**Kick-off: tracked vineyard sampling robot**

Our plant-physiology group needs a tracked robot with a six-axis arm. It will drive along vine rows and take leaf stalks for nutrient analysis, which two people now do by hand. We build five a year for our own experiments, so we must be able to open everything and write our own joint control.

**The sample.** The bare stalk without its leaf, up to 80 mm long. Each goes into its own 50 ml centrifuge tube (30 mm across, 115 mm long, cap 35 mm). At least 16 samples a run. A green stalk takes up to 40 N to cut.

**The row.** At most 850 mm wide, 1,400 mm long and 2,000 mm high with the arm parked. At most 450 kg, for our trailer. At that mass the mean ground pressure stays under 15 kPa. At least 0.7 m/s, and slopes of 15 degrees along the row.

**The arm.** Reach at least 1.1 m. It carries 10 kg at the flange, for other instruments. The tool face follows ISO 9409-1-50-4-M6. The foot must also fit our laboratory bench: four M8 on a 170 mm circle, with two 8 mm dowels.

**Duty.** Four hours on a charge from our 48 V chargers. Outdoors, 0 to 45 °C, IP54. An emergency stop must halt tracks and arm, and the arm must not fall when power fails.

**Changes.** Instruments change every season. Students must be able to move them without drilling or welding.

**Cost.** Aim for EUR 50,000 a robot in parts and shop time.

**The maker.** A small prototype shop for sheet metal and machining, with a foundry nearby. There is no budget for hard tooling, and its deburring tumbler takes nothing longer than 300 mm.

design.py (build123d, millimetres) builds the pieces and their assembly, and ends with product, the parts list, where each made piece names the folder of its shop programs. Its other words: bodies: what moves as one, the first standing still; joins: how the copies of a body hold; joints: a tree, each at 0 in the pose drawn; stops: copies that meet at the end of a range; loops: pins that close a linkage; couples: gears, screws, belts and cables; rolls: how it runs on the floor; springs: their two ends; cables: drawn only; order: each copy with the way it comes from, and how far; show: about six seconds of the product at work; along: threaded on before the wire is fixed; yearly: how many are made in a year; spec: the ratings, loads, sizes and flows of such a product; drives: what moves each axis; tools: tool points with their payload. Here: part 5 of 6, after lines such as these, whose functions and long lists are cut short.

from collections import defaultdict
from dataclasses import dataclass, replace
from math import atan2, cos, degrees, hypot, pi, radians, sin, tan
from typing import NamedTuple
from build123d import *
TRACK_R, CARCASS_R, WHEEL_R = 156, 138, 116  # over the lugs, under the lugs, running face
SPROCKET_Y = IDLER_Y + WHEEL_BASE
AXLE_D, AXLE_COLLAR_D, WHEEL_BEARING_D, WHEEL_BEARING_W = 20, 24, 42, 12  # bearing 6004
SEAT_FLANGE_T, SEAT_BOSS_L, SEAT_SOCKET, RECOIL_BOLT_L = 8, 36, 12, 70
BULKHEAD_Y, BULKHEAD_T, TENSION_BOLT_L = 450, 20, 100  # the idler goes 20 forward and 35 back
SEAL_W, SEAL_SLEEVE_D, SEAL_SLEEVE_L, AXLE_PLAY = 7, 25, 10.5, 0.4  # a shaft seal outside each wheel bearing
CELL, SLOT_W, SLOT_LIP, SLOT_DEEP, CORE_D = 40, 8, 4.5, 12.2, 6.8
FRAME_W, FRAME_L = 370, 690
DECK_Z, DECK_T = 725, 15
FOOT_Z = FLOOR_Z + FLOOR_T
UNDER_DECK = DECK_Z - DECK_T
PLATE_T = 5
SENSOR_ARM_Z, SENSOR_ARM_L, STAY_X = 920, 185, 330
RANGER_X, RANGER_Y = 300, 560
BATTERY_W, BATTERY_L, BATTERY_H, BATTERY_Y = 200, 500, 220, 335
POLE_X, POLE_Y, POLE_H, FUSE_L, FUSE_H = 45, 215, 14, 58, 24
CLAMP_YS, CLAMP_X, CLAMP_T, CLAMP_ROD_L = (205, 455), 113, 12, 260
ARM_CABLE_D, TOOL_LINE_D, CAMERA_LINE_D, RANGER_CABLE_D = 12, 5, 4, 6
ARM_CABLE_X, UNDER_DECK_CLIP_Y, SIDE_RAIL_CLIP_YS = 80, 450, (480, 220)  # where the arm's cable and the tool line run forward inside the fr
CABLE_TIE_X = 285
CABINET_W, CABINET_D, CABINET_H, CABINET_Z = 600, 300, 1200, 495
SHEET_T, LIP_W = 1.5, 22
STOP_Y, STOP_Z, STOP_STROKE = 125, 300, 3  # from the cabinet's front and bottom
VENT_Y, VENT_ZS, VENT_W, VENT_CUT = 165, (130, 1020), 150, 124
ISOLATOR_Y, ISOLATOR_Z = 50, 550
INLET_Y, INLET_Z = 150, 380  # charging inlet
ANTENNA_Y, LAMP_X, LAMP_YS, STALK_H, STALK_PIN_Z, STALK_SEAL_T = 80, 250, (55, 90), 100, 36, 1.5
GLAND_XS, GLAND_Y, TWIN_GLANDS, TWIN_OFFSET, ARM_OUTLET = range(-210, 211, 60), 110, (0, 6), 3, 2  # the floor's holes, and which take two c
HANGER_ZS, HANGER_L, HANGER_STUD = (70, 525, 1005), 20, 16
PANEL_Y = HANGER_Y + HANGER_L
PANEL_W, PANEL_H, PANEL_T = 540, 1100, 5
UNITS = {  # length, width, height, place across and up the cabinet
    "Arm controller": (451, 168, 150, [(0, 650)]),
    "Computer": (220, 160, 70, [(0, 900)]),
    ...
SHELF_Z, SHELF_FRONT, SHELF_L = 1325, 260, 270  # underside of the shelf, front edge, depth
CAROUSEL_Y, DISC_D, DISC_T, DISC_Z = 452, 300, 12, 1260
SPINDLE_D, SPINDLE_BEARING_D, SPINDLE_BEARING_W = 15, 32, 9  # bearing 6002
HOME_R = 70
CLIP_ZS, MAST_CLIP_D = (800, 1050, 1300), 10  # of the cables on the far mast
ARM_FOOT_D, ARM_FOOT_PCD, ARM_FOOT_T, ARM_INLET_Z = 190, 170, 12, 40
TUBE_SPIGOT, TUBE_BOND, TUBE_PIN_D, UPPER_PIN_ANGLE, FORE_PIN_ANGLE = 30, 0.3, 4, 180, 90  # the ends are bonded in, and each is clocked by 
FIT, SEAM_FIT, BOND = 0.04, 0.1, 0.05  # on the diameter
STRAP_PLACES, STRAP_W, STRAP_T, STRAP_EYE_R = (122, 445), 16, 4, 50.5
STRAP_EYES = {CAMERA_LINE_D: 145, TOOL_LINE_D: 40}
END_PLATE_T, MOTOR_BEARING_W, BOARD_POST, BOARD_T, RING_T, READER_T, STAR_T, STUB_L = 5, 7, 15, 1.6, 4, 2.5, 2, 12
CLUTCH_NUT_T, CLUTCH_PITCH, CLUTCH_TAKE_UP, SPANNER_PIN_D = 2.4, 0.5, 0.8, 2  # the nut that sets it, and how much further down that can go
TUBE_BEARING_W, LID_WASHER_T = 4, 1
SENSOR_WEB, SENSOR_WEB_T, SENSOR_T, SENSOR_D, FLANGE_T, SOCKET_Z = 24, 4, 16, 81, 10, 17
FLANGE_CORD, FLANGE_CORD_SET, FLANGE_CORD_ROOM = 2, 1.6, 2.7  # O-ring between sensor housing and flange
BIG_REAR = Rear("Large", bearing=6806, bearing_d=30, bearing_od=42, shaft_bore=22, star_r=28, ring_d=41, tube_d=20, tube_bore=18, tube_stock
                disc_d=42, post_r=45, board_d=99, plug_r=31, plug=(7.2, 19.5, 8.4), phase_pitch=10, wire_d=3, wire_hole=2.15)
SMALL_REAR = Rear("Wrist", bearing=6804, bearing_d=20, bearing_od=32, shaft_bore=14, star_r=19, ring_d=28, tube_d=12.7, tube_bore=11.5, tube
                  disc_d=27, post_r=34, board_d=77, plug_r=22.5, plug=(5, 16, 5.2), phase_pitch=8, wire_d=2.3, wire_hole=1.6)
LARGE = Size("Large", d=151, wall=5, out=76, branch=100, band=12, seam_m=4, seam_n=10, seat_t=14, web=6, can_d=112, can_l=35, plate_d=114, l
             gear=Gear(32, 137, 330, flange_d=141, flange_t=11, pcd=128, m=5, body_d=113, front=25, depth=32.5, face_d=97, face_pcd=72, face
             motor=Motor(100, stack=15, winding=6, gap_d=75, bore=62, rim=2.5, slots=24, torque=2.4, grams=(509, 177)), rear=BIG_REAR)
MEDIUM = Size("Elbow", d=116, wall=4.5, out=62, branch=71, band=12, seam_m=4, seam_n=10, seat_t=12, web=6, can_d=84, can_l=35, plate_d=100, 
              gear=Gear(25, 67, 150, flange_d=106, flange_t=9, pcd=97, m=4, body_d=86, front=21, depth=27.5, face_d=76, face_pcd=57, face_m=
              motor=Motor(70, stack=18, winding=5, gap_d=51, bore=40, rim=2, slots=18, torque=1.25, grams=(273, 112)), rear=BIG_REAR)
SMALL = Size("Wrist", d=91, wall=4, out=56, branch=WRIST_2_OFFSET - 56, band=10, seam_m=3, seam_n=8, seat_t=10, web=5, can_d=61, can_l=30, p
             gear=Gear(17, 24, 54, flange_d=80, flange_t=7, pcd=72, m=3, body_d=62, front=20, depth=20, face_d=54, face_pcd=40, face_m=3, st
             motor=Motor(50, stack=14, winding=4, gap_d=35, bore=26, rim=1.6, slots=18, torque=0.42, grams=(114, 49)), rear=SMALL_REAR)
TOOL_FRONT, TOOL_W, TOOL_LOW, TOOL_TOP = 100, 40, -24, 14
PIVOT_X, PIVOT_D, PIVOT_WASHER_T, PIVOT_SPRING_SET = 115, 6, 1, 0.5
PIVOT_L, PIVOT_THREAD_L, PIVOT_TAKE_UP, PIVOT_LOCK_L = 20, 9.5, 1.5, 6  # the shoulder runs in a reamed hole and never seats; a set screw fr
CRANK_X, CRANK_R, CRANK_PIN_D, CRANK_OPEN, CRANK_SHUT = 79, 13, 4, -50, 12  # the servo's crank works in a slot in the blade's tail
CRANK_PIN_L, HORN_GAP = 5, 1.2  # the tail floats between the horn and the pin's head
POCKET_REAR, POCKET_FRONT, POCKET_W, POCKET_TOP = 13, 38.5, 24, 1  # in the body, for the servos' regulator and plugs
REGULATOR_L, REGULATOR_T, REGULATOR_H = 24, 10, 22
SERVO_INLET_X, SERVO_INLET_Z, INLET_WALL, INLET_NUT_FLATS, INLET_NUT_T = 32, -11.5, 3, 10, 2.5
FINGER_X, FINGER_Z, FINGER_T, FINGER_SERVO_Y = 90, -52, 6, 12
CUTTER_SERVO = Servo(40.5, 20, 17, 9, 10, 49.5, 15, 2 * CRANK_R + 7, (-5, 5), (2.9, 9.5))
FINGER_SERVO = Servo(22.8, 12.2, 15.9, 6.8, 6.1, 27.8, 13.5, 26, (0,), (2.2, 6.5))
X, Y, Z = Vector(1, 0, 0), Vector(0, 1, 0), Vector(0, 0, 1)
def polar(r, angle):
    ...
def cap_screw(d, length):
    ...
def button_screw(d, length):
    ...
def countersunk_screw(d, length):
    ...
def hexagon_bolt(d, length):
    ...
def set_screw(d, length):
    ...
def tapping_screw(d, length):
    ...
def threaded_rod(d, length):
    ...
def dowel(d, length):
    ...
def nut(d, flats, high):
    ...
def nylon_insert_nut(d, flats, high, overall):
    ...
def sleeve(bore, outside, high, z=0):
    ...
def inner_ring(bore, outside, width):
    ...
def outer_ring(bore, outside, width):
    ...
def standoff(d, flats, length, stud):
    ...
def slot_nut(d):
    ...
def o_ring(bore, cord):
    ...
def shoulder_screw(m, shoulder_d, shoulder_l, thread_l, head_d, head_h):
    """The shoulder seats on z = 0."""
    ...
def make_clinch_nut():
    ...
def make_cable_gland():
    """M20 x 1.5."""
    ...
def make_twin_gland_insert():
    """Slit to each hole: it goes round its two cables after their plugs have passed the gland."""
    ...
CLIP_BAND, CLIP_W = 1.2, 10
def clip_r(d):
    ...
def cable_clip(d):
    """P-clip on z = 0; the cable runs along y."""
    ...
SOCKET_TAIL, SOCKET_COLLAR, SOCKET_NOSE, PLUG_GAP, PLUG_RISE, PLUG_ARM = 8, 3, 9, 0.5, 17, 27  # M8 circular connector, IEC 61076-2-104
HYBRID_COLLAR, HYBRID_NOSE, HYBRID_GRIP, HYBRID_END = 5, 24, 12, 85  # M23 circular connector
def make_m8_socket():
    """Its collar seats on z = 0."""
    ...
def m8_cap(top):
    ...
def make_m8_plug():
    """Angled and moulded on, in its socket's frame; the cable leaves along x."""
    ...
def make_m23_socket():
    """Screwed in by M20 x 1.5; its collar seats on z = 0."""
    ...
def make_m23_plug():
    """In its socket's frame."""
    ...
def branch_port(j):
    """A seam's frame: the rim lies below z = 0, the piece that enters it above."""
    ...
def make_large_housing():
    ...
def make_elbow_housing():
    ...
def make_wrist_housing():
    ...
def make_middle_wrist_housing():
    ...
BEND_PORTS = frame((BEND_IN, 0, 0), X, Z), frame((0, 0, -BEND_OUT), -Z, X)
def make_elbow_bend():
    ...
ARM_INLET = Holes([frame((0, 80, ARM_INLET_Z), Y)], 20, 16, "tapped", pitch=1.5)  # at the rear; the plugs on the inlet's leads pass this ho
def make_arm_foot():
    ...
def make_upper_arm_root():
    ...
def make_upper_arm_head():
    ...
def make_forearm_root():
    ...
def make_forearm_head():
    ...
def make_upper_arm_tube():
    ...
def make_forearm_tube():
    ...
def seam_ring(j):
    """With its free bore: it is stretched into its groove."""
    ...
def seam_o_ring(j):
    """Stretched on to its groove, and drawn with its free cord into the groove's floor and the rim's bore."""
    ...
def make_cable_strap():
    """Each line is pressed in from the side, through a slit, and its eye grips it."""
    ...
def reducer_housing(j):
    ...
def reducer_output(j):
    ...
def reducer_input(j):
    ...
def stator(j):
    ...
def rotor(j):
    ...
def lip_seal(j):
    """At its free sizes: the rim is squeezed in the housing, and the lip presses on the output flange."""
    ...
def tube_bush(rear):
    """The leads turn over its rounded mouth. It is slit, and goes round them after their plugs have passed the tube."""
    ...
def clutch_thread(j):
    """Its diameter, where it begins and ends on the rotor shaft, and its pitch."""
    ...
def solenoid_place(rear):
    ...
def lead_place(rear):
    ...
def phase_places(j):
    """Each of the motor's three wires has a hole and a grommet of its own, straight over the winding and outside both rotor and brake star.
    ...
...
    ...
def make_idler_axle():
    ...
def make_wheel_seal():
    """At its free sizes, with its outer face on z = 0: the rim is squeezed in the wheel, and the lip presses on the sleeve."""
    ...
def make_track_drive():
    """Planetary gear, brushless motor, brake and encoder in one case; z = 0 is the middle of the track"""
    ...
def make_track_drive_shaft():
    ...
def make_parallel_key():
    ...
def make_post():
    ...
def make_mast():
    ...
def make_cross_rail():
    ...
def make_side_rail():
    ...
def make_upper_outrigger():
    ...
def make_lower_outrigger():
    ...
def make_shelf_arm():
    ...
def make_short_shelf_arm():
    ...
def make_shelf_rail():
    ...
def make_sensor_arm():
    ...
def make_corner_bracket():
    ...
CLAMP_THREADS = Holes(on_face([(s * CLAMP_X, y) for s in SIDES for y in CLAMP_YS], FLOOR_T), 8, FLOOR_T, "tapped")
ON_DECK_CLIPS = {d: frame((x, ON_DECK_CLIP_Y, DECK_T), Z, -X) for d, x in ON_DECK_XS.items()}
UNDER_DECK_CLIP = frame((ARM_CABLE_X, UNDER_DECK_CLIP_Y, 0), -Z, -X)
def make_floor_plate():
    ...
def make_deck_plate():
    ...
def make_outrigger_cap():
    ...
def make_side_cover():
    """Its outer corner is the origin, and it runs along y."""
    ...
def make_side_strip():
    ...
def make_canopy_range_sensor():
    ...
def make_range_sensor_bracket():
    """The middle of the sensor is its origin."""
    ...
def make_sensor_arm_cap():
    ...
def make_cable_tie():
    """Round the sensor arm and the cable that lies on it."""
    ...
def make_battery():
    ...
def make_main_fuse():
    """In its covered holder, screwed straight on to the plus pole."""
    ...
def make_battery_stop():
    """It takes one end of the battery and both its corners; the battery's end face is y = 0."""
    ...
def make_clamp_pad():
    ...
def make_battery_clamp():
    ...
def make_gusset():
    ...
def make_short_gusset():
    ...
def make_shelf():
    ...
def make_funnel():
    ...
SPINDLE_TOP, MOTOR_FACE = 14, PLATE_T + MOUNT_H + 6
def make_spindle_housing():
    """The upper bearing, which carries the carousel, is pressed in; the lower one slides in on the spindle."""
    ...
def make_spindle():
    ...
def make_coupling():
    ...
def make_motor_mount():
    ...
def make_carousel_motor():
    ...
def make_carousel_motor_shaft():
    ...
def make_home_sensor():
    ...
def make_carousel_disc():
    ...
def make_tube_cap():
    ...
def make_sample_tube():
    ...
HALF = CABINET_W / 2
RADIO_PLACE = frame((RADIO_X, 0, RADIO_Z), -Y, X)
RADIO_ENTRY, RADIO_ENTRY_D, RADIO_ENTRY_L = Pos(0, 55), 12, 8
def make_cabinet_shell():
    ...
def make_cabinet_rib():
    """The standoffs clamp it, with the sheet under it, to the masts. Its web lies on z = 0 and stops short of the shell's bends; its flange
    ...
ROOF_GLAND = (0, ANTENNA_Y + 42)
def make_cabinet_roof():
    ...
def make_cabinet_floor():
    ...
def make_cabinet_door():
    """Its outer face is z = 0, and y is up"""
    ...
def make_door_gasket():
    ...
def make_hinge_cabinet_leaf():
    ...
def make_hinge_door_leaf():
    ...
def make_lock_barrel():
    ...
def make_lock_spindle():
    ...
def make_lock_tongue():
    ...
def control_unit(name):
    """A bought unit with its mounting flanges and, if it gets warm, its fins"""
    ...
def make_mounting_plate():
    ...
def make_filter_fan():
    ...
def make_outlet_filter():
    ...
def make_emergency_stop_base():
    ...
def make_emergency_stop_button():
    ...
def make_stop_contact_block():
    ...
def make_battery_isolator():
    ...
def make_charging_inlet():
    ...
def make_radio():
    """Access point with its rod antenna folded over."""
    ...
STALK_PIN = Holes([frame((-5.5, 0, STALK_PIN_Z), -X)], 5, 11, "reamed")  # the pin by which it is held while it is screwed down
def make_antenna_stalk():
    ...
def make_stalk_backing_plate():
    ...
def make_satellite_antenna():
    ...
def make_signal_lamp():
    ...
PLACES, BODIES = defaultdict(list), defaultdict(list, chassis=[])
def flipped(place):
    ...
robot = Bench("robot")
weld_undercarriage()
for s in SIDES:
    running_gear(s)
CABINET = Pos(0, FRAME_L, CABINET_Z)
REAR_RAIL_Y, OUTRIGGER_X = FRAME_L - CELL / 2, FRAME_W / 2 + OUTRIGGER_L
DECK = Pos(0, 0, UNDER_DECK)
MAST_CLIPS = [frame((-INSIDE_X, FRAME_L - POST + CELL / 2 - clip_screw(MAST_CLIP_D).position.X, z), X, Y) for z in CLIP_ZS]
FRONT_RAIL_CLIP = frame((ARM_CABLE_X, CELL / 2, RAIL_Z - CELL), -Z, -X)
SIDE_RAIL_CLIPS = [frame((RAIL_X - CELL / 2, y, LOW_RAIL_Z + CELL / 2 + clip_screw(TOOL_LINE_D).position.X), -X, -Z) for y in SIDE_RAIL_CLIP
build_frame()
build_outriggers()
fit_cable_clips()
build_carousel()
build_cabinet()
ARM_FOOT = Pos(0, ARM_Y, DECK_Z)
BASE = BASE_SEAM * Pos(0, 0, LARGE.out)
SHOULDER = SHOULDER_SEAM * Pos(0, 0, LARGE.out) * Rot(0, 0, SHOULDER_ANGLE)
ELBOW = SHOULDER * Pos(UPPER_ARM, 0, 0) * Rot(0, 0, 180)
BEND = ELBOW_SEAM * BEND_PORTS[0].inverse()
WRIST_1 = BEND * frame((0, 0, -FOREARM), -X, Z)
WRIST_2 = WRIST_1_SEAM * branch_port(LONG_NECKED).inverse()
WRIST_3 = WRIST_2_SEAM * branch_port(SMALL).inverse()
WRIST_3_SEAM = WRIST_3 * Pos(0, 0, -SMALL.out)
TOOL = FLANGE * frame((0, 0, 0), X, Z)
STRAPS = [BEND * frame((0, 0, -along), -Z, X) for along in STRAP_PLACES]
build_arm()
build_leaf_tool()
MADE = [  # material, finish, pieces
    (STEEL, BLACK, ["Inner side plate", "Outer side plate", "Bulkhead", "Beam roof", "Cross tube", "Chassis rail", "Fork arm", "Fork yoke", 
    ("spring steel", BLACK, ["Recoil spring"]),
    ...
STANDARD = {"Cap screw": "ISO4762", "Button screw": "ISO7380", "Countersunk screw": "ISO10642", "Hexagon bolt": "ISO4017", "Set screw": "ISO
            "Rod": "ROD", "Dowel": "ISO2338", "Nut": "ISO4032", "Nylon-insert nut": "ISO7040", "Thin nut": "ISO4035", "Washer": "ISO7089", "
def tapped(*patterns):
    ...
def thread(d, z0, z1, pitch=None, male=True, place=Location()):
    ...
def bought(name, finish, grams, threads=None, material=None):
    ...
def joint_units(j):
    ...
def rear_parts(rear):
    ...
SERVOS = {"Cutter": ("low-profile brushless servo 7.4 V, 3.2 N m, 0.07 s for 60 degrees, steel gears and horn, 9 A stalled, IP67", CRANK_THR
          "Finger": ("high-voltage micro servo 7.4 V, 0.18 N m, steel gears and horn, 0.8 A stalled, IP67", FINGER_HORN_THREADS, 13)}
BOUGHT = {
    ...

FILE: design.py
    "Camera": bought("USB camera 22 x 22 with M8 socket, 5 pins, B-coded, 5 V 1 W, IP67", "#141414 plastic", 28, tapped(CAMERA_THREADS) + thread(8, SOCKET_NOSE, SOCKET_COLLAR, 1, place=CAMERA_SOCKET)),
    **{f"{name} servo": bought(kind, "#141414 plastic", grams) for name, (kind, _, grams) in SERVOS.items()},
    **{f"{name} servo horn": bought(kind, "stainless steel", 4, tapped(threads)) for name, (kind, threads, _) in SERVOS.items()},
    "Pivot screw, thread lock": bought(f"shoulder screw {PIVOT_D} x {PIVOT_L:g}, M5, stainless, hardened and ground", "stainless steel", 8, thread(5, 0, -PIVOT_THREAD_L), "stainless steel 420"),
    "Crank pin, thread lock": bought(f"shoulder screw {CRANK_PIN_D} x {CRANK_PIN_L}, M3, low head, stainless, hardened and ground", "stainless steel", 1, thread(3, 0, -3), "stainless steel 420"),
    "Pivot washer": bought(f"thrust washer 6.2 x 13 x {PIVOT_WASHER_T}, bronze with PTFE", "bronze", 0.9, material="phosphor bronze"),
    "Pivot disc spring": {**bought("disc spring DIN 2093 C, 12.5 x 6.2 x 0.35, 151 N, stainless", "stainless steel", 0.25, material="stainless spring steel 301"), "flexible": True},
    **{f"Bearing {size} {ring} ring": {"bought": f"BEARING {size}"} for size in (6002, 6004, 6804) for ring in ("inner", "outer")},  # each with two rubber seals (2RS)
    **{f"Bearing 6806 {ring} ring": bought("ball bearing 6806-2RS, 30 x 42 x 7", "steel", grams) for ring, grams in (("inner", 9), ("outer", 17))},
    **joint_units(LARGE), **joint_units(MEDIUM), **joint_units(SMALL), **rear_parts(BIG_REAR), **rear_parts(SMALL_REAR),
}


# Supply rails
#   48 V, 100 A: battery, main fuse on its pole, isolator, distribution block, contactor, drive fuse block. That feeds each track driver (fuse 60 A, 10 mm2; 60 A peak in the windings, 50 from the rail)
#     and the arm controller (slow fuse 15 A, 6 mm2; 13 A, 35 A for a second); the computer drives the tracks only while the arm is parked. The charging inlet, with its own fuse, joins before the isolator.
#   24 V, 8 A: converter on the distribution block, for computer, safety relay and contactor coil, sensors, fan, lamps and radio, and through the relay for the tool and carousel controller.
#   12 V, 8 A: converter on the distribution block, for the satellite receiver and, through it, its antenna.
#   7.4 V, 10 A: the regulator in the tool, for both servos (9.8 A with both stalled). It takes 3.6 A at most from the tool and carousel controller's 24 V, through 0.5 mm2 of the tool line, which loses 1.9 V.
#   5 V, 0.2 A: the computer's USB, for the camera.
#   Arm 48 V and RS-485: the black cable plugs into an outlet under the cabinet and an inlet on the foot. The inlet's leads plug into the base's board; from there they go board to board
#     through the cable tubes, and last to the force sensor, which feeds the tool socket. As far as the elbow 2.5 mm2 with XT60 plugs (35 A peak); beyond it 1.5 mm2 with XT30 (14 A peak).
#     The 15 A fuse guards both. Each lead is plugged under the board through the open branch, threaded through the next tube with its plug on, and plugged on top before the lid goes on.
# Drivers and inputs
# Each arm motor, its brake solenoid and its two encoder readers: the joint's own board, by three wires of 1.5 mm2 (0.75 in the wrists) and the brake lead
#   Each track motor, with its brake and encoder: its track driver, by one hybrid cable. The drivers listen to the computer on CAN.
#   Carousel motor, its encoder and the home sensor: tool and carousel controller, by their cables up the far mast. Servos: the same, by two signal cores of the tool line.
#   Stop button: two channels into the safety relay, which at once cuts tool and carousel and has the drives stop, and half a second later drops the contactor; all brakes then close by their springs.
#   If the 48 V fails in motion, the pins catch the stars and the clutches slip until the joints stand.
#   The tool line and the camera line are gripped on the deck, in both straps and on the tool, where they unplug. From the deck to the first strap each is laid 1250 long, and the work needs 965;
#     from the second strap to the tool 1000 or more, and it needs 505. While the leaf tool is on, the controller keeps the joints to that work; the bare arm has their whole range.
CABLES = []
RUBBER, WHITE, RED, GREY = "black rubber", "#ddd8cf plastic", "#b3261c plastic", "#77787b plastic"


def cable(d, finish, *stops):
    """A stop is a point on the chassis, or a body, a point and perhaps the way that the cable runs there."""
    stops = [stop if isinstance(stop[0], str) else ("chassis", stop) for stop in stops]
    points = [Vector(stop[1]) for stop in stops]
    ways = [(b - p).normalized() + (p - a).normalized() for a, p, b in zip([2 * points[0] - points[1]] + points, points, points[1:] + [2 * points[-1] - points[-2]])]
    CABLES.append({"d": d, "finish": finish, "through": [[stop[0], p, (stop[2] if len(stop) > 2 else way).normalized()] for stop, p, way in zip(stops, points, ways)]})


def on(body, place, point, way=None):
    return (body, (place * Pos(point)).position, *([(place * Pos(way)).position - place.position] if way else []))


def backward(stops):
    return [(*stop[:2], -stop[2]) if isinstance(stop[0], str) and len(stop) > 2 else stop for stop in stops[::-1]]


def terminal(name, across, edge, copy=0):
    """Leaves a unit of the cabinet by its upper (1) or lower (-1) face, and comes clear of all units."""
    _, width, high, spots = UNITS[name]
    x, z, y = spots[copy][0] + across, spots[copy][1] + edge * width / 2, PANEL_Y + PANEL_T + high / 2
    return [on("chassis", CABINET, (x, y, z), edge * Z), on("chassis", CABINET, (x, y + 36, z + edge * 36), Y), on("chassis", CABINET, (x, 189, z + edge * 36), Y)]

def inside(d, finish, start, end):
    middle = (start[-1][1] + end[-1][1]) / 2
    cable(d, finish, *start, (middle.X, FRAME_L + 240 + 3 * (len(CABLES) % 10), middle.Z), *backward(end))


def from_wall(point, way):
    return [on("chassis", CABINET, point, way), on("chassis", CABINET, Vector(point) + way * 35 + Y * 35 * (1 - way.Y), Y)]


def to_outside(d, finish, start, gland, *stops, beside=0):
    down = [on("chassis", CABINET, (GLAND_XS[gland] + beside, GLAND_Y + y, z), way) for y, z, way in ((75, 50, -Y), (0, 8, -Z), (0, -30, -Z))]
    middle = (start[-1][1] + down[0][1]) / 2
    cable(d, finish, *start, (middle.X, FRAME_L + 245, middle.Z), *down, *stops)


def up_to_deck(x):
    """From under the cabinet, up between the masts and over the deck's rear edge."""
    return [(x, 735, 405), (x, 650, 450), ("chassis", (x, 630, 560), Z), ("chassis", (x, 630, DECK_Z - 20), Z), ("chassis", (x, 580, DECK_Z + 22), -Y)]


def wire_cabinet():
    isolator = lambda dz: from_wall((14 - HALF, ISOLATOR_Y, ISOLATOR_Z + dz), X)
    pole = lambda s: [(s * 60, 735, 400), (s * POLE_X, 660, 480), (s * POLE_X, 605 + 15 * (s < 0), 530 + 20 * (s < 0)), ("chassis", (s * POLE_X, BATTERY_Y + POLE_Y + 30 * (s < 0), FOOT_Z + BATTERY_H + POLE_H + FUSE_H * (s < 0)), -Z)]
    inlet = lambda dz: from_wall((22 - HALF, INLET_Y, INLET_Z + dz), X)
    to_outside(10, RED, isolator(-7), 1, *pole(-1))
    to_outside(10, RUBBER, terminal("Distribution block", 18, -1), 5, *pole(1))
    inside(10, RED, isolator(7), terminal("Distribution block", -18, -1))
    inside(6, RED, inlet(4), isolator(-12))
    inside(6, RUBBER, inlet(-4), terminal("Distribution block", 4, -1))
    inside(10, RED, terminal("Distribution block", -22, 1), terminal("Contactor", 18, 1))
    inside(10, RED, terminal("Contactor", -18, -1), terminal("Drive fuse block", 20, -1))
    for k, s in enumerate((-1, 1)):
        inside(7, RED, terminal("Drive fuse block", 25 * k, 1), terminal("Track driver", -50, -1, k))
        inside(7, RUBBER, terminal("Distribution block", -8 + 10 * k, 1), terminal("Track driver", -30, -1, k))
        inside(4, GREY, terminal("Computer", 30 * s, -1), terminal("Track driver", 0, 1, k))
        bow = [(105, 822, 400), (138, 832, 325)] if s > 0 else [(-50, 835, 350)]
        to_outside(12, WHITE, terminal("Track driver", 40, -1, k), 3 + k, *bow, ("chassis", (s * 105, SPROCKET_Y, TRACK_R + 55), -Z))
    inside(6, RED, terminal("Drive fuse block", -25, 1), terminal("Arm controller", -60, -1))
    inside(6, RUBBER, terminal("Distribution block", 12, 1), terminal("Arm controller", -40, -1))
    for k, name in enumerate(("Converter 24 V", "Converter 12 V")):
        inside(6, GREY, terminal("Distribution block", 20 + 7 * k, 1), terminal(name, 0, -1))
    inside(5, GREY, terminal("Converter 24 V", -60, 1), terminal("Computer", -80, -1))
    inside(5, GREY, terminal("Converter 24 V", -20, 1), terminal("Safety relay", -12, 1))
    inside(5, GREY, terminal("Safety relay", 12, -1), terminal("Tool and carousel controller", -40, -1))
    for k in range(2):
        inside(4, GREY, terminal("Safety relay", 6 * k - 3, -1), terminal("Track driver", 30, 1, k))
    inside(5, GREY, terminal("Converter 12 V", 0, 1), terminal("Satellite receiver", -30, -1))
    for across, name in ((-60, "Satellite receiver"), (60, "Tool and carousel controller")):
        inside(4, GREY, terminal("Computer", across, 1), terminal(name, 0, -1))
    inside(5, GREY, terminal("Computer", 0, -1), terminal("Arm controller", 0, 1))
    inside(4, GREY, terminal("Safety relay", -10, -1), terminal("Contactor", 0, -1))
    inside(4, GREY, terminal("Safety relay", 0, 1), terminal("Arm controller", 160, -1))
    inside(5, GREY, terminal("Safety relay", 12, 1), from_wall((HALF - SHEET_T - 44, STOP_Y, STOP_Z), -X))
    inside(4, GREY, terminal("Converter 24 V", 20, 1), from_wall((HALF - 55, VENT_Y + 40, VENT_ZS[0] + 52), -X))
    for start, y in zip((terminal("Converter 24 V", 40, 1), terminal("Safety relay", 18, 1)), LAMP_YS):  # power on, and drives live
        inside(4, GREY, start, from_wall((LAMP_X, y, CABINET_H - 30), -Z))
    inside(5, GREY, terminal("Computer", -90, 1), from_wall((RADIO_PLACE * RADIO_ENTRY * Pos(0, 0, -RADIO_ENTRY_L)).position, Y))
    roof = CABINET * Pos(*ROOF_GLAND, CABINET_H)
    cable(6, RUBBER, *terminal("Satellite receiver", 30, 1)[:2], on("chassis", roof, (0, 0, -10), Z), on("chassis", roof, (0, 0, 30), Z), on("chassis", roof, (6, 8, 75)), on("chassis", roof, (0, -18, STALK_SEAL_T + STALK_H + 6), -Y))


def gripped(body, clip, d, way=1):
    """Through a P-clip, with its y or against it."""
    return [on(body, clip, (0, s * way * CLIP_W / 2, clip_r(d)), way * Y) for s in (-1, 1)]


def wire_deck():
    outlet, inlet = flipped(CABINET * Pos(GLAND_XS[ARM_OUTLET], GLAND_Y)), ARM_FOOT * ARM_INLET.places[0]
    inside(ARM_CABLE_D, RUBBER, terminal("Arm controller", -150, -1), [on("chassis", outlet, (0, 0, -SOCKET_TAIL), -Z), on("chassis", outlet, (0, -75, -75), -Y)])
    under_deck = [(-70, 760, 355), (0, 700, 385), (10, 640, 500), (45, 560, 660), *gripped("chassis", DECK * UNDER_DECK_CLIP, ARM_CABLE_D, -1), (ARM_CABLE_X, 240, 660), (ARM_CABLE_X, 110, 622),
                  *gripped("chassis", FRONT_RAIL_CLIP, ARM_CABLE_D, -1), ("chassis", (ARM_CABLE_X, 0, 623), -Y), ("chassis", (94, -44, 676), Z), (101, -6, 745), (112, 60, 776), (113, 140, 777), (135, 260, 755)]
    coil = [(60 + x, 410 + y, DECK_Z + 11 + k / 2) for k in range(29) for x, y in [polar(103 - 26 * (k % 16 > 8) + k / 3, 45 * k)]]
    cable(ARM_CABLE_D, RUBBER, on("chassis", outlet, (0, 0, HYBRID_END), Z), *under_deck, *coil, on("chassis", inlet, (0, 0, HYBRID_END), -Z))

    axis, controller = Pos(0, CAROUSEL_Y, SHELF_Z), "Tool and carousel controller"
    mast = lambda y, beside: [(-95, 735, 410), (-95, 650, 460), ("chassis", (-60, y, 600), Z), ("chassis", (-60, y, UNDER_DECK), Z), *[on("chassis", clip, (beside, dz, clip_r(MAST_CLIP_D)), Y) for clip in MAST_CLIPS for dz in (-8, 8)]]
    to_outside(5, GREY, terminal(controller, 20, -1), 0, *mast(622, -2), (-50, 540, 1500), on("chassis", axis, (0, 0, MOTOR_FACE + 110.5), -Z), beside=-TWIN_OFFSET)
    to_outside(4, GREY, terminal(controller, 32, -1), 0, *mast(634, 2.6), (-70, 600, 1385), (10, 540, 1410), on("chassis", axis, (HOME_R, 0, PLATE_T + 20), -Z), beside=TWIN_OFFSET)
    tied = ("chassis", (CABLE_TIE_X, REAR_RAIL_Y, SENSOR_ARM_Z + (CELL + RANGER_CABLE_D) / 2), -X)
    slack = [(224, 745, 420), (270, 725, 374), (345, 720, 385), (388, 715, 460), (380, 700, 560), (372, 640, 725), (358, 632, 900), (335, 653, 949), tied, (222, 638, 942), (196, 596, 860), (205, 520, 760), (250, 455, 742)]
    to_outside(RANGER_CABLE_D, WHITE, terminal("Computer", 60, -1), 7, *slack, ("chassis", (RANGER_X, RANGER_Y - 38, UNDER_DECK + PLATE_T + 22), Y))


def wire_tool():
    def along_forearm(d):
        """From behind the forearm over the first strap, and down through both eyes."""
        angle, side = STRAP_EYES[d], 1 if STRAP_EYES[d] > 90 else -1
        over = [on("forearm", STRAPS[0], (*polar(r, angle + side * turn), z)) for r, turn, z in ((64, 112, -10), (68, 69, -48), (66, 25, -46))]
        return over + [on("forearm", strap, (*polar(STRAP_EYE_R, angle), s * STRAP_W / 2), Z) for strap in STRAPS for s in (-1, 1)]

    def to_the_tool(d, slack, wrist_loop):
        plug = on("tool", TOOL * TOOL_SOCKETS[d], (PLUG_ARM, 0, PLUG_RISE), -X)
        return [*gripped("chassis", DECK * ON_DECK_CLIPS[d], d), *slack, *along_forearm(d), *wrist_loop, *gripped("tool", TOOL * TOOL_CLIPS[d], d, -1), plug]

    hung = lambda body, *points: [(body, p) for p in points]  # as parked
    beside_deck = [(125, 770, 420), (92, 700, 440), (92, 600, 510), *[stop for clip in SIDE_RAIL_CLIPS for stop in gripped("chassis", clip, TOOL_LINE_D)], (96, 90, 535), (98, 2, 548), (120, -9, 595), (145, -8, 635),
                   (193, -8, 679), (232, -3, 716), (228, 120, 719), (215, 271, 705), (205, 385, 708), (192, 446, 750), (150, 485, 790), (60, 510, 810), (-60, 500, 765)]
    slack = [(-80, 305, 734), (-60, 245, 733), *hung("base link", (-112, 85, 768), (-42, 186, 898), (31, 218, 977)), ("upper arm", (56, 96, 1250))]
    loop = [*hung("wrist 1 link", (146, -156, 1105), (161, -194, 1027)), *hung("wrist 2 link", (154, -163, 906), (151, -137, 734), (116, -131, 643), (59, -119, 614), (20, -104, 645)), *hung("tool", (-11, -94, 769), (-50, -68, 878))]
    to_outside(TOOL_LINE_D, WHITE, terminal("Tool and carousel controller", 44, -1), 6, *beside_deck, *to_the_tool(TOOL_LINE_D, slack, loop), beside=-TWIN_OFFSET)
    slack = [(-108, 300, 733), (-76, 238, 733), *hung("base link", (-122, 78, 768), (-54, 179, 898), (15, 219, 977)), ("upper arm", (17, 96, 1230))]
    loop = [*hung("forearm", (-13, -48, 1073), (47, -18, 969)), ("wrist 1 link", (58, -83, 679)), *hung("wrist 2 link", (72, -46, 571), (106, -54, 555), (138, -47, 586), (116, -45, 671), (10, -58, 825)),
            ("tool", (60, -54, 917))]
    to_outside(CAMERA_LINE_D, WHITE, terminal("Computer", 85, -1), 6, *up_to_deck(-30), (-105, 490, DECK_Z + 5), *to_the_tool(CAMERA_LINE_D, slack, loop), beside=TWIN_OFFSET)

    face, low = POCKET_W / 2 - REGULATOR_T, TOOL_LOW + 4
    cable(3, GREY, on("tool", TOOL * SERVO_INLET, (0, 0, -SOCKET_TAIL), -Z), on("tool", TOOL, (SERVO_INLET_X, face, SERVO_INLET_Z), Y))
    for k, finish in enumerate((RUBBER, RED, WHITE), -1):  # each servo's ground, supply and signal
        lead = TOOL * Pos(1.7 * k, 1.7 * k, 0)
        cable(1.6, finish, on("tool", lead, (27, face - 1.7 * k, low), -Y), on("tool", lead, (36 - 1.7 * k, -6.5, low), X), on("tool", lead, (CRANK_X + CUTTER_SERVO.axis - CUTTER_SERVO.length - 1.7 * k, -6.5, low), X))
        lead = TOOL * Pos(1.3 * k, 1.3 * k, 0)
        cable(1.2, finish, on("tool", lead, (20, face - 1.3 * k, low), -Y), on("tool", lead, (32, -11.5, low), X), on("tool", lead, (45, -13.5, low), X), on("tool", lead, (*SERVO_LEAD, TOOL_LOW - 2), -Z),
              on("tool", lead, (62, -18, FINGER_Z + 4)), on("tool", lead, (FINGER_X - 8, FINGER_SERVO_Y - FINGER_SERVO.down - 1.3 * k, FINGER_Z), Y))


def wire_arm():
    """Two power wires and a data pair from board to board; each joint's three motor wires and its brake lead."""
    chain = [(LARGE, BASE, "base link", "chassis"), (LARGE, SHOULDER, "upper arm", "base link"), (MEDIUM, ELBOW, "upper arm", "forearm"),
             (SMALL, WRIST_1, "forearm", "wrist 1 link"), (SMALL, WRIST_2, "wrist 1 link", "wrist 2 link"), (SMALL, WRIST_3, "wrist 2 link", "tool")]
    for j, at, case, _ in chain:
        brake = solenoid_place(j.rear).position
        for k, (hole, finish) in enumerate(zip(phase_places(j), (RED, WHITE, RUBBER)), -1):
            cable(j.rear.wire_d, finish, on(case, at, (*hole, j.stack_z + j.motor.stack + j.motor.winding), Z), on(case, at, (*hole, j.plate_z + 2), Z),
                  on(case, at, (k * j.rear.phase_pitch, lead_place(j.rear)[1], j.board_z), Z))
        cable(1.2, RUBBER, on(case, at, (brake.X, brake.Y, j.plate_z + 8.5), Z), on(case, at, (brake.X, brake.Y, j.board_z), Z))
    for s, finish in ((1, RED), (-1, RUBBER), (0, GREY)):
        def by_tube(k):
            j, at, case, output = chain[k]
            (pitch, length, high), (x, y), face, top = j.rear.plug, board_sockets(j.rear)["tube"][not s], j.board_z + BOARD_T, j.ring_z + RING_T
            lane, x = polar(2.4, 270 - 120 * s), x + s * pitch / 2
            if s:  # the plug lies on the board, and its wires turn up and back behind it
                tail, r = y + length / 2 + 7, 3 * j.rear.wire_d
                start = [on(case, at, (x, y - length / 2 + 3, face + high / 2), Y), on(case, at, (x, tail, face + high / 2), Y), on(case, at, (x + r - s * 2, tail + r - s * 2, face + high / 2 + 4), X + Z / 3),
                         on(case, at, (lane[0] - 1 - s, lane[1] + r + 2, top + r), -Y)]
            else:
                start = [on(case, at, (x, y, face + 4.3), Z), on(case, at, (x / 2, y / 2, top + 8))]
            return [*start, on(output, at, (*lane, top - 1), -Z), on(output, at, (*lane, -j.out - j.band), -Z)]

        def by_branch(k):
            j, at, case, _ = chain[k]
            (pitch, length, high), (x, y) = j.rear.plug, board_sockets(j.rear)["branch"][not s]
            if s:
                return [on(case, at, (x + out, s * pitch / 2, j.board_z - high / 2), X) for out in (3 - length / 2, length / 2 + 10)]
            return [on(case, at, (x + 2.5, y, j.board_z - 2.2), X), on(case, at, (x + 16, y + 2, j.board_z - 8))]

        beside, inlet = 5 * s if s else -10, ARM_INLET.places[0].position.Y - SOCKET_TAIL
        through = lambda body, place: on(body, place, (0, beside, 30), Z)
        thick, thin = (3, 2.3) if s else (2.2, 2.2)  # 2.5 and 1.5 mm2
        cable(thick, finish, *by_tube(0), on("chassis", ARM_FOOT, (-s * 3, 35, ARM_INLET_Z + 6 - 3 * abs(s))), on("chassis", ARM_FOOT, (-s * 3, inlet, ARM_INLET_Z + 3 - 3 * abs(s)), Y))
        cable(thick, finish, *by_branch(0), *backward(by_tube(1)))
        cable(thick, finish, *by_branch(1), through("upper arm", SHOULDER * branch_port(LARGE)), *backward([*by_branch(2), through("upper arm", ELBOW * branch_port(MEDIUM))]))
        cable(thin, finish, *by_tube(2), on("forearm", BEND, (15, beside, -15)), through("forearm", BEND * BEND_PORTS[1]), *backward([*by_branch(3), through("forearm", WRIST_1 * branch_port(SMALL))]))
        cable(thin, finish, *by_tube(3), *backward(by_branch(4)))
        cable(thin, finish, *by_tube(4), *backward(by_branch(5)))
        cable(thin, finish, *by_tube(5), on("tool", WRIST_3_SEAM, (*polar(2.4, 270 - 120 * s), -SENSOR_REAR), -Z))
    cable(2.5, GREY, on("tool", WRIST_3_SEAM, (0, 7, -SENSOR_REAR), Z), on("tool", WRIST_3_SEAM, (0, 16, -SOCKET_Z), Y), on("tool", WRIST_3_SEAM, (0, SMALL.spigot_r, -SOCKET_Z), Y))


wire_cabinet()
wire_deck()
wire_tool()
wire_arm()


CUT_THREADS = {"Floor plate": tapped(CLAMP_THREADS), **{f"{j.name} rotor shaft": thread(*clutch_thread(j)) for j in (LARGE, MEDIUM, SMALL)},
               **{f"{rear.name} clutch nut": thread(rear.seat_d, CLUTCH_NUT_T, 0, CLUTCH_PITCH, male=False) for rear in (BIG_REAR, SMALL_REAR)}}


def entry(name):
    for material, finish, names in MADE:
        if name in names:
            return {"folder": name.lower().replace(" ", "_"), "material": material, "finish": finish, **({"threads": CUT_THREADS[name]} if name in CUT_THREADS else {})}
    kind, _, size = name.partition(",")[0].rpartition(" ")
    return BOUGHT.get(name) or {"bought": f"{STANDARD[kind]} {size}", "finish": "brass" if kind == "Insert" else "zinc steel"}


def copies(name, piece):
    return [place * piece for place in PLACES[name]]


if __name__ == "__main__":
    assembly = Compound(children=[
        *copies("Chassis rail", make_chassis_rail()),  # Chassis rail
        *copies("Cross tube", make_cross_tube()),  # Cross tube
        *copies("Inner side plate", make_inner_side_plate()),  # Inner side plate
        *copies("Bulkhead", make_bulkhead()),  # Bulkhead
        *copies("Outer side plate", make_outer_side_plate()),  # Outer side plate
        *copies("Beam roof", make_beam_roof()),  # Beam roof
        *copies("Track skid", make_track_skid()),  # Track skid
        *copies("Fork guide", make_fork_guide()),  # Fork guide
        *copies("Fork yoke", make_fork_yoke()),  # Fork yoke
        *copies("Fork arm", make_fork_arm()),  # Fork arm
        *copies("Recoil spring", make_recoil_spring()),  # Recoil spring
        *copies("Spring seat", make_spring_seat()),  # Spring seat
        *copies("Roller", make_roller()),  # Roller
        *copies("Roller axle", make_roller_axle()),  # Roller axle
        *copies("Bearing 6004 inner ring", inner_ring(AXLE_D, WHEEL_BEARING_D, WHEEL_BEARING_W)),  # Bearing 6004 inner ring
        *copies("Bearing 6004 outer ring", outer_ring(AXLE_D, WHEEL_BEARING_D, WHEEL_BEARING_W)),  # Bearing 6004 outer ring
        *copies("Seal sleeve", sleeve(AXLE_D, SEAL_SLEEVE_D, SEAL_SLEEVE_L)),  # Seal sleeve
        *copies("Wheel seal", make_wheel_seal()),  # Wheel seal
        *copies("Idler hub", make_idler_hub()),  # Idler hub
        *copies("Idler disc", make_idler_disc()),  # Idler disc
        *copies("Idler axle", make_idler_axle()),  # Idler axle
        *copies("Track drive", make_track_drive()),  # Track drive
        *copies("Track drive shaft", make_track_drive_shaft()),  # Track drive shaft
        *copies("Parallel key", make_parallel_key()),  # Parallel key
        *copies("Sprocket hub", make_sprocket_hub()),  # Sprocket hub
        *copies("Sprocket", make_sprocket()),  # Sprocket
        *copies("Hub washer", sleeve(13.5, 44, 4)),  # Hub washer
        *copies("Lock washer", sleeve(13, 19.5, 2)),  # Lock washer
        *copies("Rubber track", make_rubber_track()),  # Rubber track
        *copies("Floor plate", make_floor_plate()),  # Floor plate
        *copies("Post", make_post()),  # Post
        *copies("Mast", make_mast()),  # Mast
        *copies("Cross rail", make_cross_rail()),  # Cross rail
        *copies("Side rail", make_side_rail()),  # Side rail
        *copies("Corner bracket", make_corner_bracket()),  # Corner bracket
        *copies("Battery", make_battery()),  # Battery
        *copies("Battery clamp", make_battery_clamp()),  # Battery clamp
        *copies("Clamp pad", make_clamp_pad()),  # Clamp pad
        *copies("Battery stop", make_battery_stop()),  # Battery stop
        *copies("Main fuse", make_main_fuse()),  # Main fuse
        *copies("Deck plate", make_deck_plate()),  # Deck plate
        *copies("Upper outrigger", make_upper_outrigger()),  # Upper outrigger
        *copies("Lower outrigger", make_lower_outrigger()),  # Lower outrigger
        *copies("Outrigger cap", make_outrigger_cap()),  # Outrigger cap
        *copies("Side cover", make_side_cover()),  # Side cover
        *copies("Range sensor bracket", make_range_sensor_bracket()),  # Range sensor bracket
        *copies("Canopy range sensor", make_canopy_range_sensor()),  # Canopy range sensor
        *copies("Side strip", make_side_strip()),  # Side strip
        *copies("Sensor arm", make_sensor_arm()),  # Sensor arm
        *copies("Sensor arm cap", make_sensor_arm_cap()),  # Sensor arm cap
        *copies("Cable tie", make_cable_tie()),  # Cable tie
        *copies("Cable clip 4", cable_clip(CAMERA_LINE_D)),  # Cable clip 4
        *copies("Cable clip 5", cable_clip(TOOL_LINE_D)),  # Cable clip 5
        *copies("Cable clip 10", cable_clip(MAST_CLIP_D)),  # Cable clip 10
        *copies("Cable clip 12", cable_clip(ARM_CABLE_D)),  # Cable clip 12
        *copies("Gusset", make_gusset()),  # Gusset
        *copies("Shelf arm", make_shelf_arm()),  # Shelf arm
        *copies("Short gusset", make_short_gusset()),  # Short gusset
        *copies("Short shelf arm", make_short_shelf_arm()),  # Short shelf arm
        *copies("Shelf rail", make_shelf_rail()),  # Shelf rail
        *copies("Spindle housing", make_spindle_housing()),  # Spindle housing
        *copies("Bearing 6002 inner ring", inner_ring(SPINDLE_D, SPINDLE_BEARING_D, SPINDLE_BEARING_W)),  # Bearing 6002 inner ring
        *copies("Bearing 6002 outer ring", outer_ring(SPINDLE_D, SPINDLE_BEARING_D, SPINDLE_BEARING_W)),  # Bearing 6002 outer ring
        *copies("Spindle", make_spindle()),  # Spindle
        *copies("Coupling", make_coupling()),  # Coupling
        *copies("Motor mount", make_motor_mount()),  # Motor mount
        *copies("Carousel motor", make_carousel_motor()),  # Carousel motor
        *copies("Carousel motor shaft", make_carousel_motor_shaft()),  # Carousel motor shaft
        *copies("Shelf", make_shelf()),  # Shelf
        *copies("Home sensor", make_home_sensor()),  # Home sensor
        *copies("Funnel", make_funnel()),  # Funnel
        *copies("Carousel disc", make_carousel_disc()),  # Carousel disc
        *copies("Tube cap", make_tube_cap()),  # Tube cap
        *copies("Sample tube", make_sample_tube()),  # Sample tube
        *copies("Cabinet shell", make_cabinet_shell()),  # Cabinet shell
        *copies("Cabinet rib", make_cabinet_rib()),  # Cabinet rib
        *copies("Cabinet floor", make_cabinet_floor()),  # Cabinet floor
        *copies("Cabinet roof", make_cabinet_roof()),  # Cabinet roof
        *copies("Cabinet standoff, thread lock", standoff(8, 13, HANGER_L, HANGER_STUD)),  # Cabinet standoff, thread lock
        *copies("Mounting plate", make_mounting_plate()),  # Mounting plate
        *copies("Arm controller", control_unit("Arm controller")),  # Arm controller
        *copies("Computer", control_unit("Computer")),  # Computer
        *copies("Satellite receiver", control_unit("Satellite receiver")),  # Satellite receiver
        *copies("Tool and carousel controller", control_unit("Tool and carousel controller")),  # Tool and carousel controller
        *copies("Converter 24 V", control_unit("Converter 24 V")),  # Converter 24 V
        *copies("Converter 12 V", control_unit("Converter 12 V")),  # Converter 12 V
        *copies("Track driver", control_unit("Track driver")),  # Track driver
        *copies("Drive fuse block", control_unit("Drive fuse block")),  # Drive fuse block
        *copies("Contactor", control_unit("Contactor")),  # Contactor
        *copies("Distribution block", control_unit("Distribution block")),  # Distribution block
        *copies("Safety relay", control_unit("Safety relay")),  # Safety relay
        *copies("Filter fan", make_filter_fan()),  # Filter fan
        *copies("Outlet filter", make_outlet_filter()),  # Outlet filter
        *copies("Battery isolator", make_battery_isolator()),  # Battery isolator
        *copies("Radio", make_radio()),  # Radio
        *copies("Emergency stop base", make_emergency_stop_base()),  # Emergency stop base
        *copies("Emergency stop button", make_emergency_stop_button()),  # Emergency stop button
        *copies("Stop contact block", make_stop_contact_block()),  # Stop contact block
        *copies("Cable gland", make_cable_gland()),  # Cable gland
        *copies("Twin gland insert", make_twin_gland_insert()),  # Twin gland insert
        *copies("Arm outlet", make_m23_socket()),  # Arm outlet
        *copies("Arm cable plug", make_m23_plug()),  # Arm cable plug
        *copies("Signal lamp", make_signal_lamp()),  # Signal lamp
        *copies("Charging inlet", make_charging_inlet()),  # Charging inlet
        *copies("Antenna stalk", make_antenna_stalk()),  # Antenna stalk
        *copies("Stalk sealing washer", sleeve(6.4, 22, STALK_SEAL_T)),  # Stalk sealing washer
        *copies("Stalk backing plate", make_stalk_backing_plate()),  # Stalk backing plate
        *copies("Satellite antenna", make_satellite_antenna()),  # Satellite antenna
        *copies("Cabinet door", make_cabinet_door()),  # Cabinet door
        *copies("Door gasket", make_door_gasket()),  # Door gasket
        *copies("Lock barrel", make_lock_barrel()),  # Lock barrel
        *copies("Lock spindle", make_lock_spindle()),  # Lock spindle
        *copies("Lock tongue", make_lock_tongue()),  # Lock tongue
        *copies("Hinge cabinet leaf", make_hinge_cabinet_leaf()),  # Hinge cabinet leaf
        *copies("Hinge door leaf", make_hinge_door_leaf()),  # Hinge door leaf
        *copies("Large housing", make_large_housing()),  # Large housing
        *copies("Large reducer housing", reducer_housing(LARGE)),  # Large reducer housing
        *copies("Large reducer output", reducer_output(LARGE)),  # Large reducer output
        *copies("Large reducer input", reducer_input(LARGE)),  # Large reducer input
        *copies("Large rotor shaft", make_large_rotor_shaft()),  # Large rotor shaft
        *copies("Large rotor", rotor(LARGE)),  # Large rotor
        *copies("Large motor can", make_large_motor_can()),  # Large motor can
        *copies("Large stator", stator(LARGE)),  # Large stator
        *copies("Large end plate", make_large_end_plate()),  # Large end plate
        *copies("Bearing 6806 inner ring", inner_ring(BIG_REAR.bearing_d, BIG_REAR.bearing_od, MOTOR_BEARING_W)),  # Bearing 6806 inner ring
        *copies("Bearing 6806 outer ring", outer_ring(BIG_REAR.bearing_d, BIG_REAR.bearing_od, MOTOR_BEARING_W)),  # Bearing 6806 outer ring
        *copies("Large brake star", make_large_brake_star()),  # Large brake star
        *copies("Large clutch disc", make_large_clutch_disc()),  # Large clutch disc
        *copies("Large wave spring", wave_spring(LARGE)),  # Large wave spring
        *copies("Large clutch nut", make_large_clutch_nut()),  # Large clutch nut
        *copies("Bearing 6704 inner ring", inner_ring(BIG_REAR.tube_d, BIG_REAR.tube_bearing_od, TUBE_BEARING_W)),  # Bearing 6704 inner ring
        *copies("Bearing 6704 outer ring", outer_ring(BIG_REAR.tube_d, BIG_REAR.tube_bearing_od, TUBE_BEARING_W)),  # Bearing 6704 outer ring
        *copies("Large motor encoder ring", motor_encoder_ring(BIG_REAR)),  # Large motor encoder ring
        *copies("Brake solenoid", make_brake_solenoid()),  # Brake solenoid
        *copies("Brake pin", make_brake_pin()),  # Brake pin
        *copies("Lead bush", make_lead_bush()),  # Lead bush
        *copies("Large driver board", make_large_driver_board()),  # Large driver board
        *copies("Encoder reader", make_encoder_reader()),  # Encoder reader
        *copies("Large lip seal", lip_seal(LARGE)),  # Large lip seal
        *copies("Large output flange", make_large_output_flange()),  # Large output flange
        *copies("Large cable tube", make_large_cable_tube()),  # Large cable tube

        *copies("Large tube bush", tube_bush(BIG_REAR)),  # Large tube bush
        *copies("Large output encoder ring", output_encoder_ring(BIG_REAR)),  # Large output encoder ring
        *copies("Large lid gasket", make_large_lid_gasket()),  # Large lid gasket
        *copies("Large lid", make_large_lid()),  # Large lid
        *copies("Lid sealing washer", sleeve(3.1, 6, LID_WASHER_T)),  # Lid sealing washer
        *copies("Upper arm tube", make_upper_arm_tube()),  # Upper arm tube
        *copies("Upper arm root", make_upper_arm_root()),  # Upper arm root
        *copies("Upper arm head", make_upper_arm_head()),  # Upper arm head
        *copies("Large seam ring", seam_ring(LARGE)),  # Large seam ring
        *copies("Large seam O-ring", seam_o_ring(LARGE)),  # Large seam O-ring
        *copies("Elbow housing", make_elbow_housing()),  # Elbow housing
        *copies("Elbow reducer housing", reducer_housing(MEDIUM)),  # Elbow reducer housing
        *copies("Elbow reducer output", reducer_output(MEDIUM)),  # Elbow reducer output
        *copies("Elbow reducer input", reducer_input(MEDIUM)),  # Elbow reducer input
        *copies("Elbow rotor shaft", make_elbow_rotor_shaft()),  # Elbow rotor shaft
        *copies("Elbow rotor", rotor(MEDIUM)),  # Elbow rotor
        *copies("Elbow motor can", make_elbow_motor_can()),  # Elbow motor can
        *copies("Elbow stator", stator(MEDIUM)),  # Elbow stator
        *copies("Elbow end plate", make_elbow_end_plate()),  # Elbow end plate
        *copies("Elbow wave spring", wave_spring(MEDIUM)),  # Elbow wave spring
        *copies("Elbow lip seal", lip_seal(MEDIUM)),  # Elbow lip seal
        *copies("Elbow output flange", make_elbow_output_flange()),  # Elbow output flange
        *copies("Elbow cable tube", make_elbow_cable_tube()),  # Elbow cable tube
        *copies("Elbow lid gasket", make_elbow_lid_gasket()),  # Elbow lid gasket
        *copies("Elbow lid", make_elbow_lid()),  # Elbow lid
        *copies("Elbow seam ring", seam_ring(MEDIUM)),  # Elbow seam ring
        *copies("Elbow seam O-ring", seam_o_ring(MEDIUM)),  # Elbow seam O-ring
        *copies("Elbow bend", make_elbow_bend()),  # Elbow bend
        *copies("Forearm tube", make_forearm_tube()),  # Forearm tube
        *copies("Forearm root", make_forearm_root()),  # Forearm root
        *copies("Forearm head", make_forearm_head()),  # Forearm head
        *copies("Wrist housing", make_wrist_housing()),  # Wrist housing
        *copies("Wrist reducer housing", reducer_housing(SMALL)),  # Wrist reducer housing
        *copies("Wrist reducer output", reducer_output(SMALL)),  # Wrist reducer output
        *copies("Wrist reducer input", reducer_input(SMALL)),  # Wrist reducer input
        *copies("Wrist rotor shaft", make_wrist_rotor_shaft()),  # Wrist rotor shaft
        *copies("Wrist rotor", rotor(SMALL)),  # Wrist rotor
        *copies("Wrist motor can", make_wrist_motor_can()),  # Wrist motor can
        *copies("Wrist stator", stator(SMALL)),  # Wrist stator
        *copies("Wrist end plate", make_wrist_end_plate()),  # Wrist end plate
        *copies("Bearing 6804 inner ring", inner_ring(SMALL_REAR.bearing_d, SMALL_REAR.bearing_od, MOTOR_BEARING_W)),  # Bearing 6804 inner ring
        *copies("Bearing 6804 outer ring", outer_ring(SMALL_REAR.bearing_d, SMALL_REAR.bearing_od, MOTOR_BEARING_W)),  # Bearing 6804 outer ring
        *copies("Wrist brake star", make_wrist_brake_star()),  # Wrist brake star
        *copies("Wrist clutch disc", make_wrist_clutch_disc()),  # Wrist clutch disc
        *copies("Wrist wave spring", wave_spring(SMALL)),  # Wrist wave spring
        *copies("Wrist clutch nut", make_wrist_clutch_nut()),  # Wrist clutch nut
        *copies("Bearing R1212 inner ring", inner_ring(SMALL_REAR.tube_d, SMALL_REAR.tube_bearing_od, TUBE_BEARING_W)),  # Bearing R1212 inner ring
        *copies("Bearing R1212 outer ring", outer_ring(SMALL_REAR.tube_d, SMALL_REAR.tube_bearing_od, TUBE_BEARING_W)),  # Bearing R1212 outer ring
        *copies("Wrist motor encoder ring", motor_encoder_ring(SMALL_REAR)),  # Wrist motor encoder ring
        *copies("Wrist driver board", make_wrist_driver_board()),  # Wrist driver board
        *copies("Wrist lip seal", lip_seal(SMALL)),  # Wrist lip seal
        *copies("Wrist output flange", make_wrist_output_flange()),  # Wrist output flange
        *copies("Wrist cable tube", make_wrist_cable_tube()),  # Wrist cable tube
        *copies("Wrist tube bush", tube_bush(SMALL_REAR)),  # Wrist tube bush
        *copies("Wrist output encoder ring", output_encoder_ring(SMALL_REAR)),  # Wrist output encoder ring
        *copies("Wrist lid gasket", make_wrist_lid_gasket()),  # Wrist lid gasket
        *copies("Wrist lid", make_wrist_lid()),  # Wrist lid
        *copies("Wrist seam ring", seam_ring(SMALL)),  # Wrist seam ring
        *copies("Wrist seam O-ring", seam_o_ring(SMALL)),  # Wrist seam O-ring
        *copies("Middle wrist housing", make_middle_wrist_housing()),  # Middle wrist housing
        *copies("Sensor housing", make_sensor_housing()),  # Sensor housing
        *copies("Force torque sensor", make_force_torque_sensor()),  # Force torque sensor
        *copies("Tool socket", make_m8_socket()),  # Tool socket
        *copies("Tool socket cap", m8_cap(SOCKET_NOSE + 2)),  # Tool socket cap
        *copies("Flange O-ring", o_ring(SENSOR_D, FLANGE_CORD)),  # Flange O-ring
        *copies("Tool flange", make_tool_flange()),  # Tool flange
        *copies("Arm foot", make_arm_foot()),  # Arm foot
        *copies("Arm inlet", make_m23_socket()),  # Arm inlet
        *copies("Arm cable coupler", make_m23_plug()),  # Arm cable coupler
        *copies("Cable strap", make_cable_strap()),  # Cable strap
        *copies("Tool body", make_tool_body()),  # Tool body
        *copies("Servo inlet", make_m8_socket()),  # Servo inlet
        *copies("Servo regulator", make_servo_regulator()),  # Servo regulator
        *copies("Tool line plug", make_m8_plug()),  # Tool line plug
        *copies("Camera line plug", make_m8_plug()),  # Camera line plug
        *copies("Cutter servo", servo_case(CUTTER_SERVO)),  # Cutter servo
        *copies("Cutter servo horn", servo_horn(CUTTER_SERVO, CRANK_THREAD, 1)),  # Cutter servo horn
        *copies("Cutter nose", make_cutter_nose()),  # Cutter nose
        *copies("Holding jaw", make_holding_jaw()),  # Holding jaw
        *copies("Anvil", make_anvil()),  # Anvil
        *copies("Blade", make_blade()),  # Blade
        *copies("Holding pad", make_holding_pad()),  # Holding pad
        *copies("Pivot washer", sleeve(6.2, 13, PIVOT_WASHER_T)),  # Pivot washer
        *copies("Pivot disc spring", make_pivot_spring()),  # Pivot disc spring
        *copies("Pivot screw, thread lock", shoulder_screw(5, PIVOT_D - FIT, PIVOT_L, PIVOT_THREAD_L, 10, 4.5)),  # Pivot screw, thread lock
        *copies("Crank pin, thread lock", shoulder_screw(3, CRANK_PIN_D, CRANK_PIN_L, 3, 6, 2)),  # Crank pin, thread lock
        *copies("Camera hood", make_camera_hood()),  # Camera hood
        *copies("Camera", make_camera()),  # Camera
        *copies("Finger bracket", make_finger_bracket()),  # Finger bracket
        *copies("Finger servo", servo_case(FINGER_SERVO)),  # Finger servo
        *copies("Finger servo horn", servo_horn(FINGER_SERVO, FINGER_HORN_THREADS, 2)),  # Finger servo horn
        *copies("Leaf finger", make_leaf_finger()),  # Leaf finger
        *copies("Tool adapter", make_tool_adapter()),  # Tool adapter
        *copies("Button screw M3x14, thread lock", button_screw(3, 14)),  # Button screw M3x14, thread lock
        *copies("Button screw M4x8, thread lock", button_screw(4, 8)),  # Button screw M4x8, thread lock
        *copies("Button screw M4x12, thread lock", button_screw(4, 12)),  # Button screw M4x12, thread lock
        *copies("Button screw M5x8, thread lock", button_screw(5, 8)),  # Button screw M5x8, thread lock
        *copies("Button screw M5x12, nylon patch", button_screw(5, 12)),  # Button screw M5x12, nylon patch
        *copies("Button screw M6x16, thread lock", button_screw(6, 16)),  # Button screw M6x16, thread lock
        *copies("Button screw M8x12, thread lock", button_screw(8, 12)),  # Button screw M8x12, thread lock
        *copies("Button screw M8x16, thread lock", button_screw(8, 16)),  # Button screw M8x16, thread lock
        *copies("Button screw M8x25, thread lock", button_screw(8, 25)),  # Button screw M8x25, thread lock
        *copies("Button screw M8x30, thread lock", button_screw(8, 30)),  # Button screw M8x30, thread lock
        *copies("Cap screw M2x8, thread lock", cap_screw(2, 8)),  # Cap screw M2x8, thread lock
        *copies("Cap screw M3x6, thread lock", cap_screw(3, 6)),  # Cap screw M3x6, thread lock
        *copies("Cap screw M3x8, thread lock", cap_screw(3, 8)),  # Cap screw M3x8, thread lock
        *copies("Cap screw M3x10, thread lock", cap_screw(3, 10)),  # Cap screw M3x10, thread lock
        *copies("Cap screw M3x12, thread lock", cap_screw(3, 12)),  # Cap screw M3x12, thread lock
        *copies("Cap screw M3x40, thread lock", cap_screw(3, 40)),  # Cap screw M3x40, thread lock
        *copies("Cap screw M3x45, thread lock", cap_screw(3, 45)),  # Cap screw M3x45, thread lock
        *copies("Cap screw M4x14, thread lock", cap_screw(4, 14)),  # Cap screw M4x14, thread lock
        *copies("Cap screw M4x16, thread lock", cap_screw(4, 16)),  # Cap screw M4x16, thread lock
        *copies("Cap screw M4x45, thread lock", cap_screw(4, 45)),  # Cap screw M4x45, thread lock
        *copies("Cap screw M5x16, thread lock", cap_screw(5, 16)),  # Cap screw M5x16, thread lock
        *copies("Cap screw M5x20, nylon patch", cap_screw(5, 20)),  # Cap screw M5x20, nylon patch
        *copies("Cap screw M5x20, thread lock", cap_screw(5, 20)),  # Cap screw M5x20, thread lock
        *copies("Cap screw M5x25, thread lock", cap_screw(5, 25)),  # Cap screw M5x25, thread lock
        *copies("Cap screw M6x12, nylon patch", cap_screw(6, 12)),  # Cap screw M6x12, nylon patch
        *copies("Cap screw M8x20, thread lock", cap_screw(8, 20)),  # Cap screw M8x20, thread lock
        *copies("Cap screw M8x25, thread lock", cap_screw(8, 25)),  # Cap screw M8x25, thread lock
        *copies("Cap screw M8x30, thread lock", cap_screw(8, 30)),  # Cap screw M8x30, thread lock
        *copies("Dowel 4x6", dowel(TUBE_PIN_D, 6)),  # Dowel 4x6
        *copies("Dowel 5x30", dowel(STALK_PIN.d, 30)),  # Dowel 5x30
        *copies("Clinch nut M4", make_clinch_nut()),  # Clinch nut M4
        *copies("Countersunk screw M3x12, thread lock", countersunk_screw(3, 12)),  # Countersunk screw M3x12, thread lock
        *copies("Countersunk screw M3x16, thread lock", countersunk_screw(3, 16)),  # Countersunk screw M3x16, thread lock
        *copies("Countersunk screw M4x14, thread lock", countersunk_screw(4, 14)),  # Countersunk screw M4x14, thread lock
        *copies("Countersunk screw M6x20, thread lock", countersunk_screw(6, 20)),  # Countersunk screw M6x20, thread lock
        *copies("Countersunk screw M8x30, thread lock", countersunk_screw(8, 30)),  # Countersunk screw M8x30, thread lock
        *copies("Countersunk screw M10x25, thread lock", countersunk_screw(10, 25)),  # Countersunk screw M10x25, thread lock
        *copies("Dowel 6x14", dowel(6, 14)),  # Dowel 6x14
        *copies("Dowel 8x20", dowel(8, 20)),  # Dowel 8x20
        *copies("Hexagon bolt M10x30, thread lock", hexagon_bolt(10, 30)),  # Hexagon bolt M10x30, thread lock
        *copies("Hexagon bolt M12x30, thread lock", hexagon_bolt(12, 30)),  # Hexagon bolt M12x30, thread lock
        *copies("Hexagon bolt M16x70, thread lock", hexagon_bolt(16, RECOIL_BOLT_L)),  # Hexagon bolt M16x70, thread lock
        *copies("Hexagon bolt M16x100, nylon patch", hexagon_bolt(16, TENSION_BOLT_L)),  # Hexagon bolt M16x100, nylon patch
        *copies("Insert M4x6", sleeve(4, 5, 6, -6)),  # Insert M4x6
        *copies("Lock nut M8", nut(8, INLET_NUT_FLATS, INLET_NUT_T)),  # Lock nut M8
        *copies("Lock nut M20", nut(20, 24, 5)),  # Lock nut M20
        *copies("Lock nut M22", nut(22, 27, 4)),  # Lock nut M22
        *copies("Nut M8", nut(8, 13, 6.8)),  # Nut M8
        *copies("Nylon-insert nut M6", nylon_insert_nut(6, 10, 5.2, 7)),  # Nylon-insert nut M6
        *copies("Nylon-insert nut M8", nylon_insert_nut(8, 13, 6.8, 9.2)),  # Nylon-insert nut M8
        *copies("Rod M6x190, thread lock", threaded_rod(6, 190)),  # Rod M6x190, thread lock
        *copies("Rod M6x210, thread lock", threaded_rod(6, 210)),  # Rod M6x210, thread lock
        *copies("Rod M8x210, thread lock", threaded_rod(8, 210)),  # Rod M8x210, thread lock
        *copies("Rod M8x260, thread lock", threaded_rod(8, CLAMP_ROD_L)),  # Rod M8x260, thread lock
        *copies("Set screw M2x6, thread lock", set_screw(2, 6)),  # Set screw M2x6, thread lock
        *copies("Set screw M2x10, thread lock", set_screw(2, 10)),  # Set screw M2x10, thread lock
        *copies("Set screw M4x6, thread lock", set_screw(4, 6)),  # Set screw M4x6, thread lock
        *copies("Set screw M4x10, thread lock", set_screw(4, 10)),  # Set screw M4x10, thread lock
        *copies("Set screw M5x6, thread lock", set_screw(5, PIVOT_LOCK_L)),  # Set screw M5x6, thread lock
        *copies("Slot nut M4", slot_nut(4)),  # Slot nut M4
        *copies("Slot nut M6", slot_nut(6)),  # Slot nut M6
        *copies("Slot nut M8", slot_nut(8)),  # Slot nut M8
        *copies("Standoff M3x10", standoff(3, 5.5, SMALL.lid_post, 6)),  # Standoff M3x10
        *copies("Standoff M3x15", standoff(3, 5.5, BOARD_POST, 6)),  # Standoff M3x15
        *copies("Standoff M3x35", standoff(3, 5.5, LARGE.lid_post, 6)),  # Standoff M3x35
        *copies("Tapping screw 2.2x6.5", tapping_screw(2.2, 6.5)),  # Tapping screw 2.2x6.5
        *copies("Tapping screw 2.9x9.5", tapping_screw(2.9, 9.5)),  # Tapping screw 2.9x9.5
        *copies("Tapping screw 2.9x13", tapping_screw(2.9, 13)),  # Tapping screw 2.9x13
        *copies("Tapping screw 3.9x9.5", tapping_screw(3.9, 9.5)),  # Tapping screw 3.9x9.5
        *copies("Tapping screw 3.9x22", tapping_screw(3.9, 22)),  # Tapping screw 3.9x22
        *copies("Thin nut M12x1", nut(12, 18, 6)),  # Thin nut M12x1
        *copies("Washer M4", sleeve(4.3, 9, 0.8)),  # Washer M4
        *copies("Washer M5", sleeve(5.3, 10, 1)),  # Washer M5
        *copies("Washer M8", sleeve(8.4, 16, 1.6)),  # Washer M8
        *copies("Washer M12", sleeve(13, 24, 2.5)),  # Washer M12
    ])

AT_THE_LEAF = {"base": -85, "shoulder": 37, "elbow": -74, "wrist 1": -36, "wrist 2": 85, "wrist 3": 0}
UP_THE_STALK = {**AT_THE_LEAF, "shoulder": 35, "elbow": -79.5, "wrist 1": -43.5}  # 80 higher
OVER_THE_FUNNEL = {"base": -185, "shoulder": -35, "elbow": -61.5, "wrist 1": -95.5, "wrist 2": 61, "wrist 3": 0}
AT_THE_FUNNEL = {**OVER_THE_FUNNEL, "shoulder": -40, "elbow": -50.5, "wrist 1": -89.5}  # the stalk's end is in its mouth
SHUT = CRANK_SHUT - CRANK_OPEN
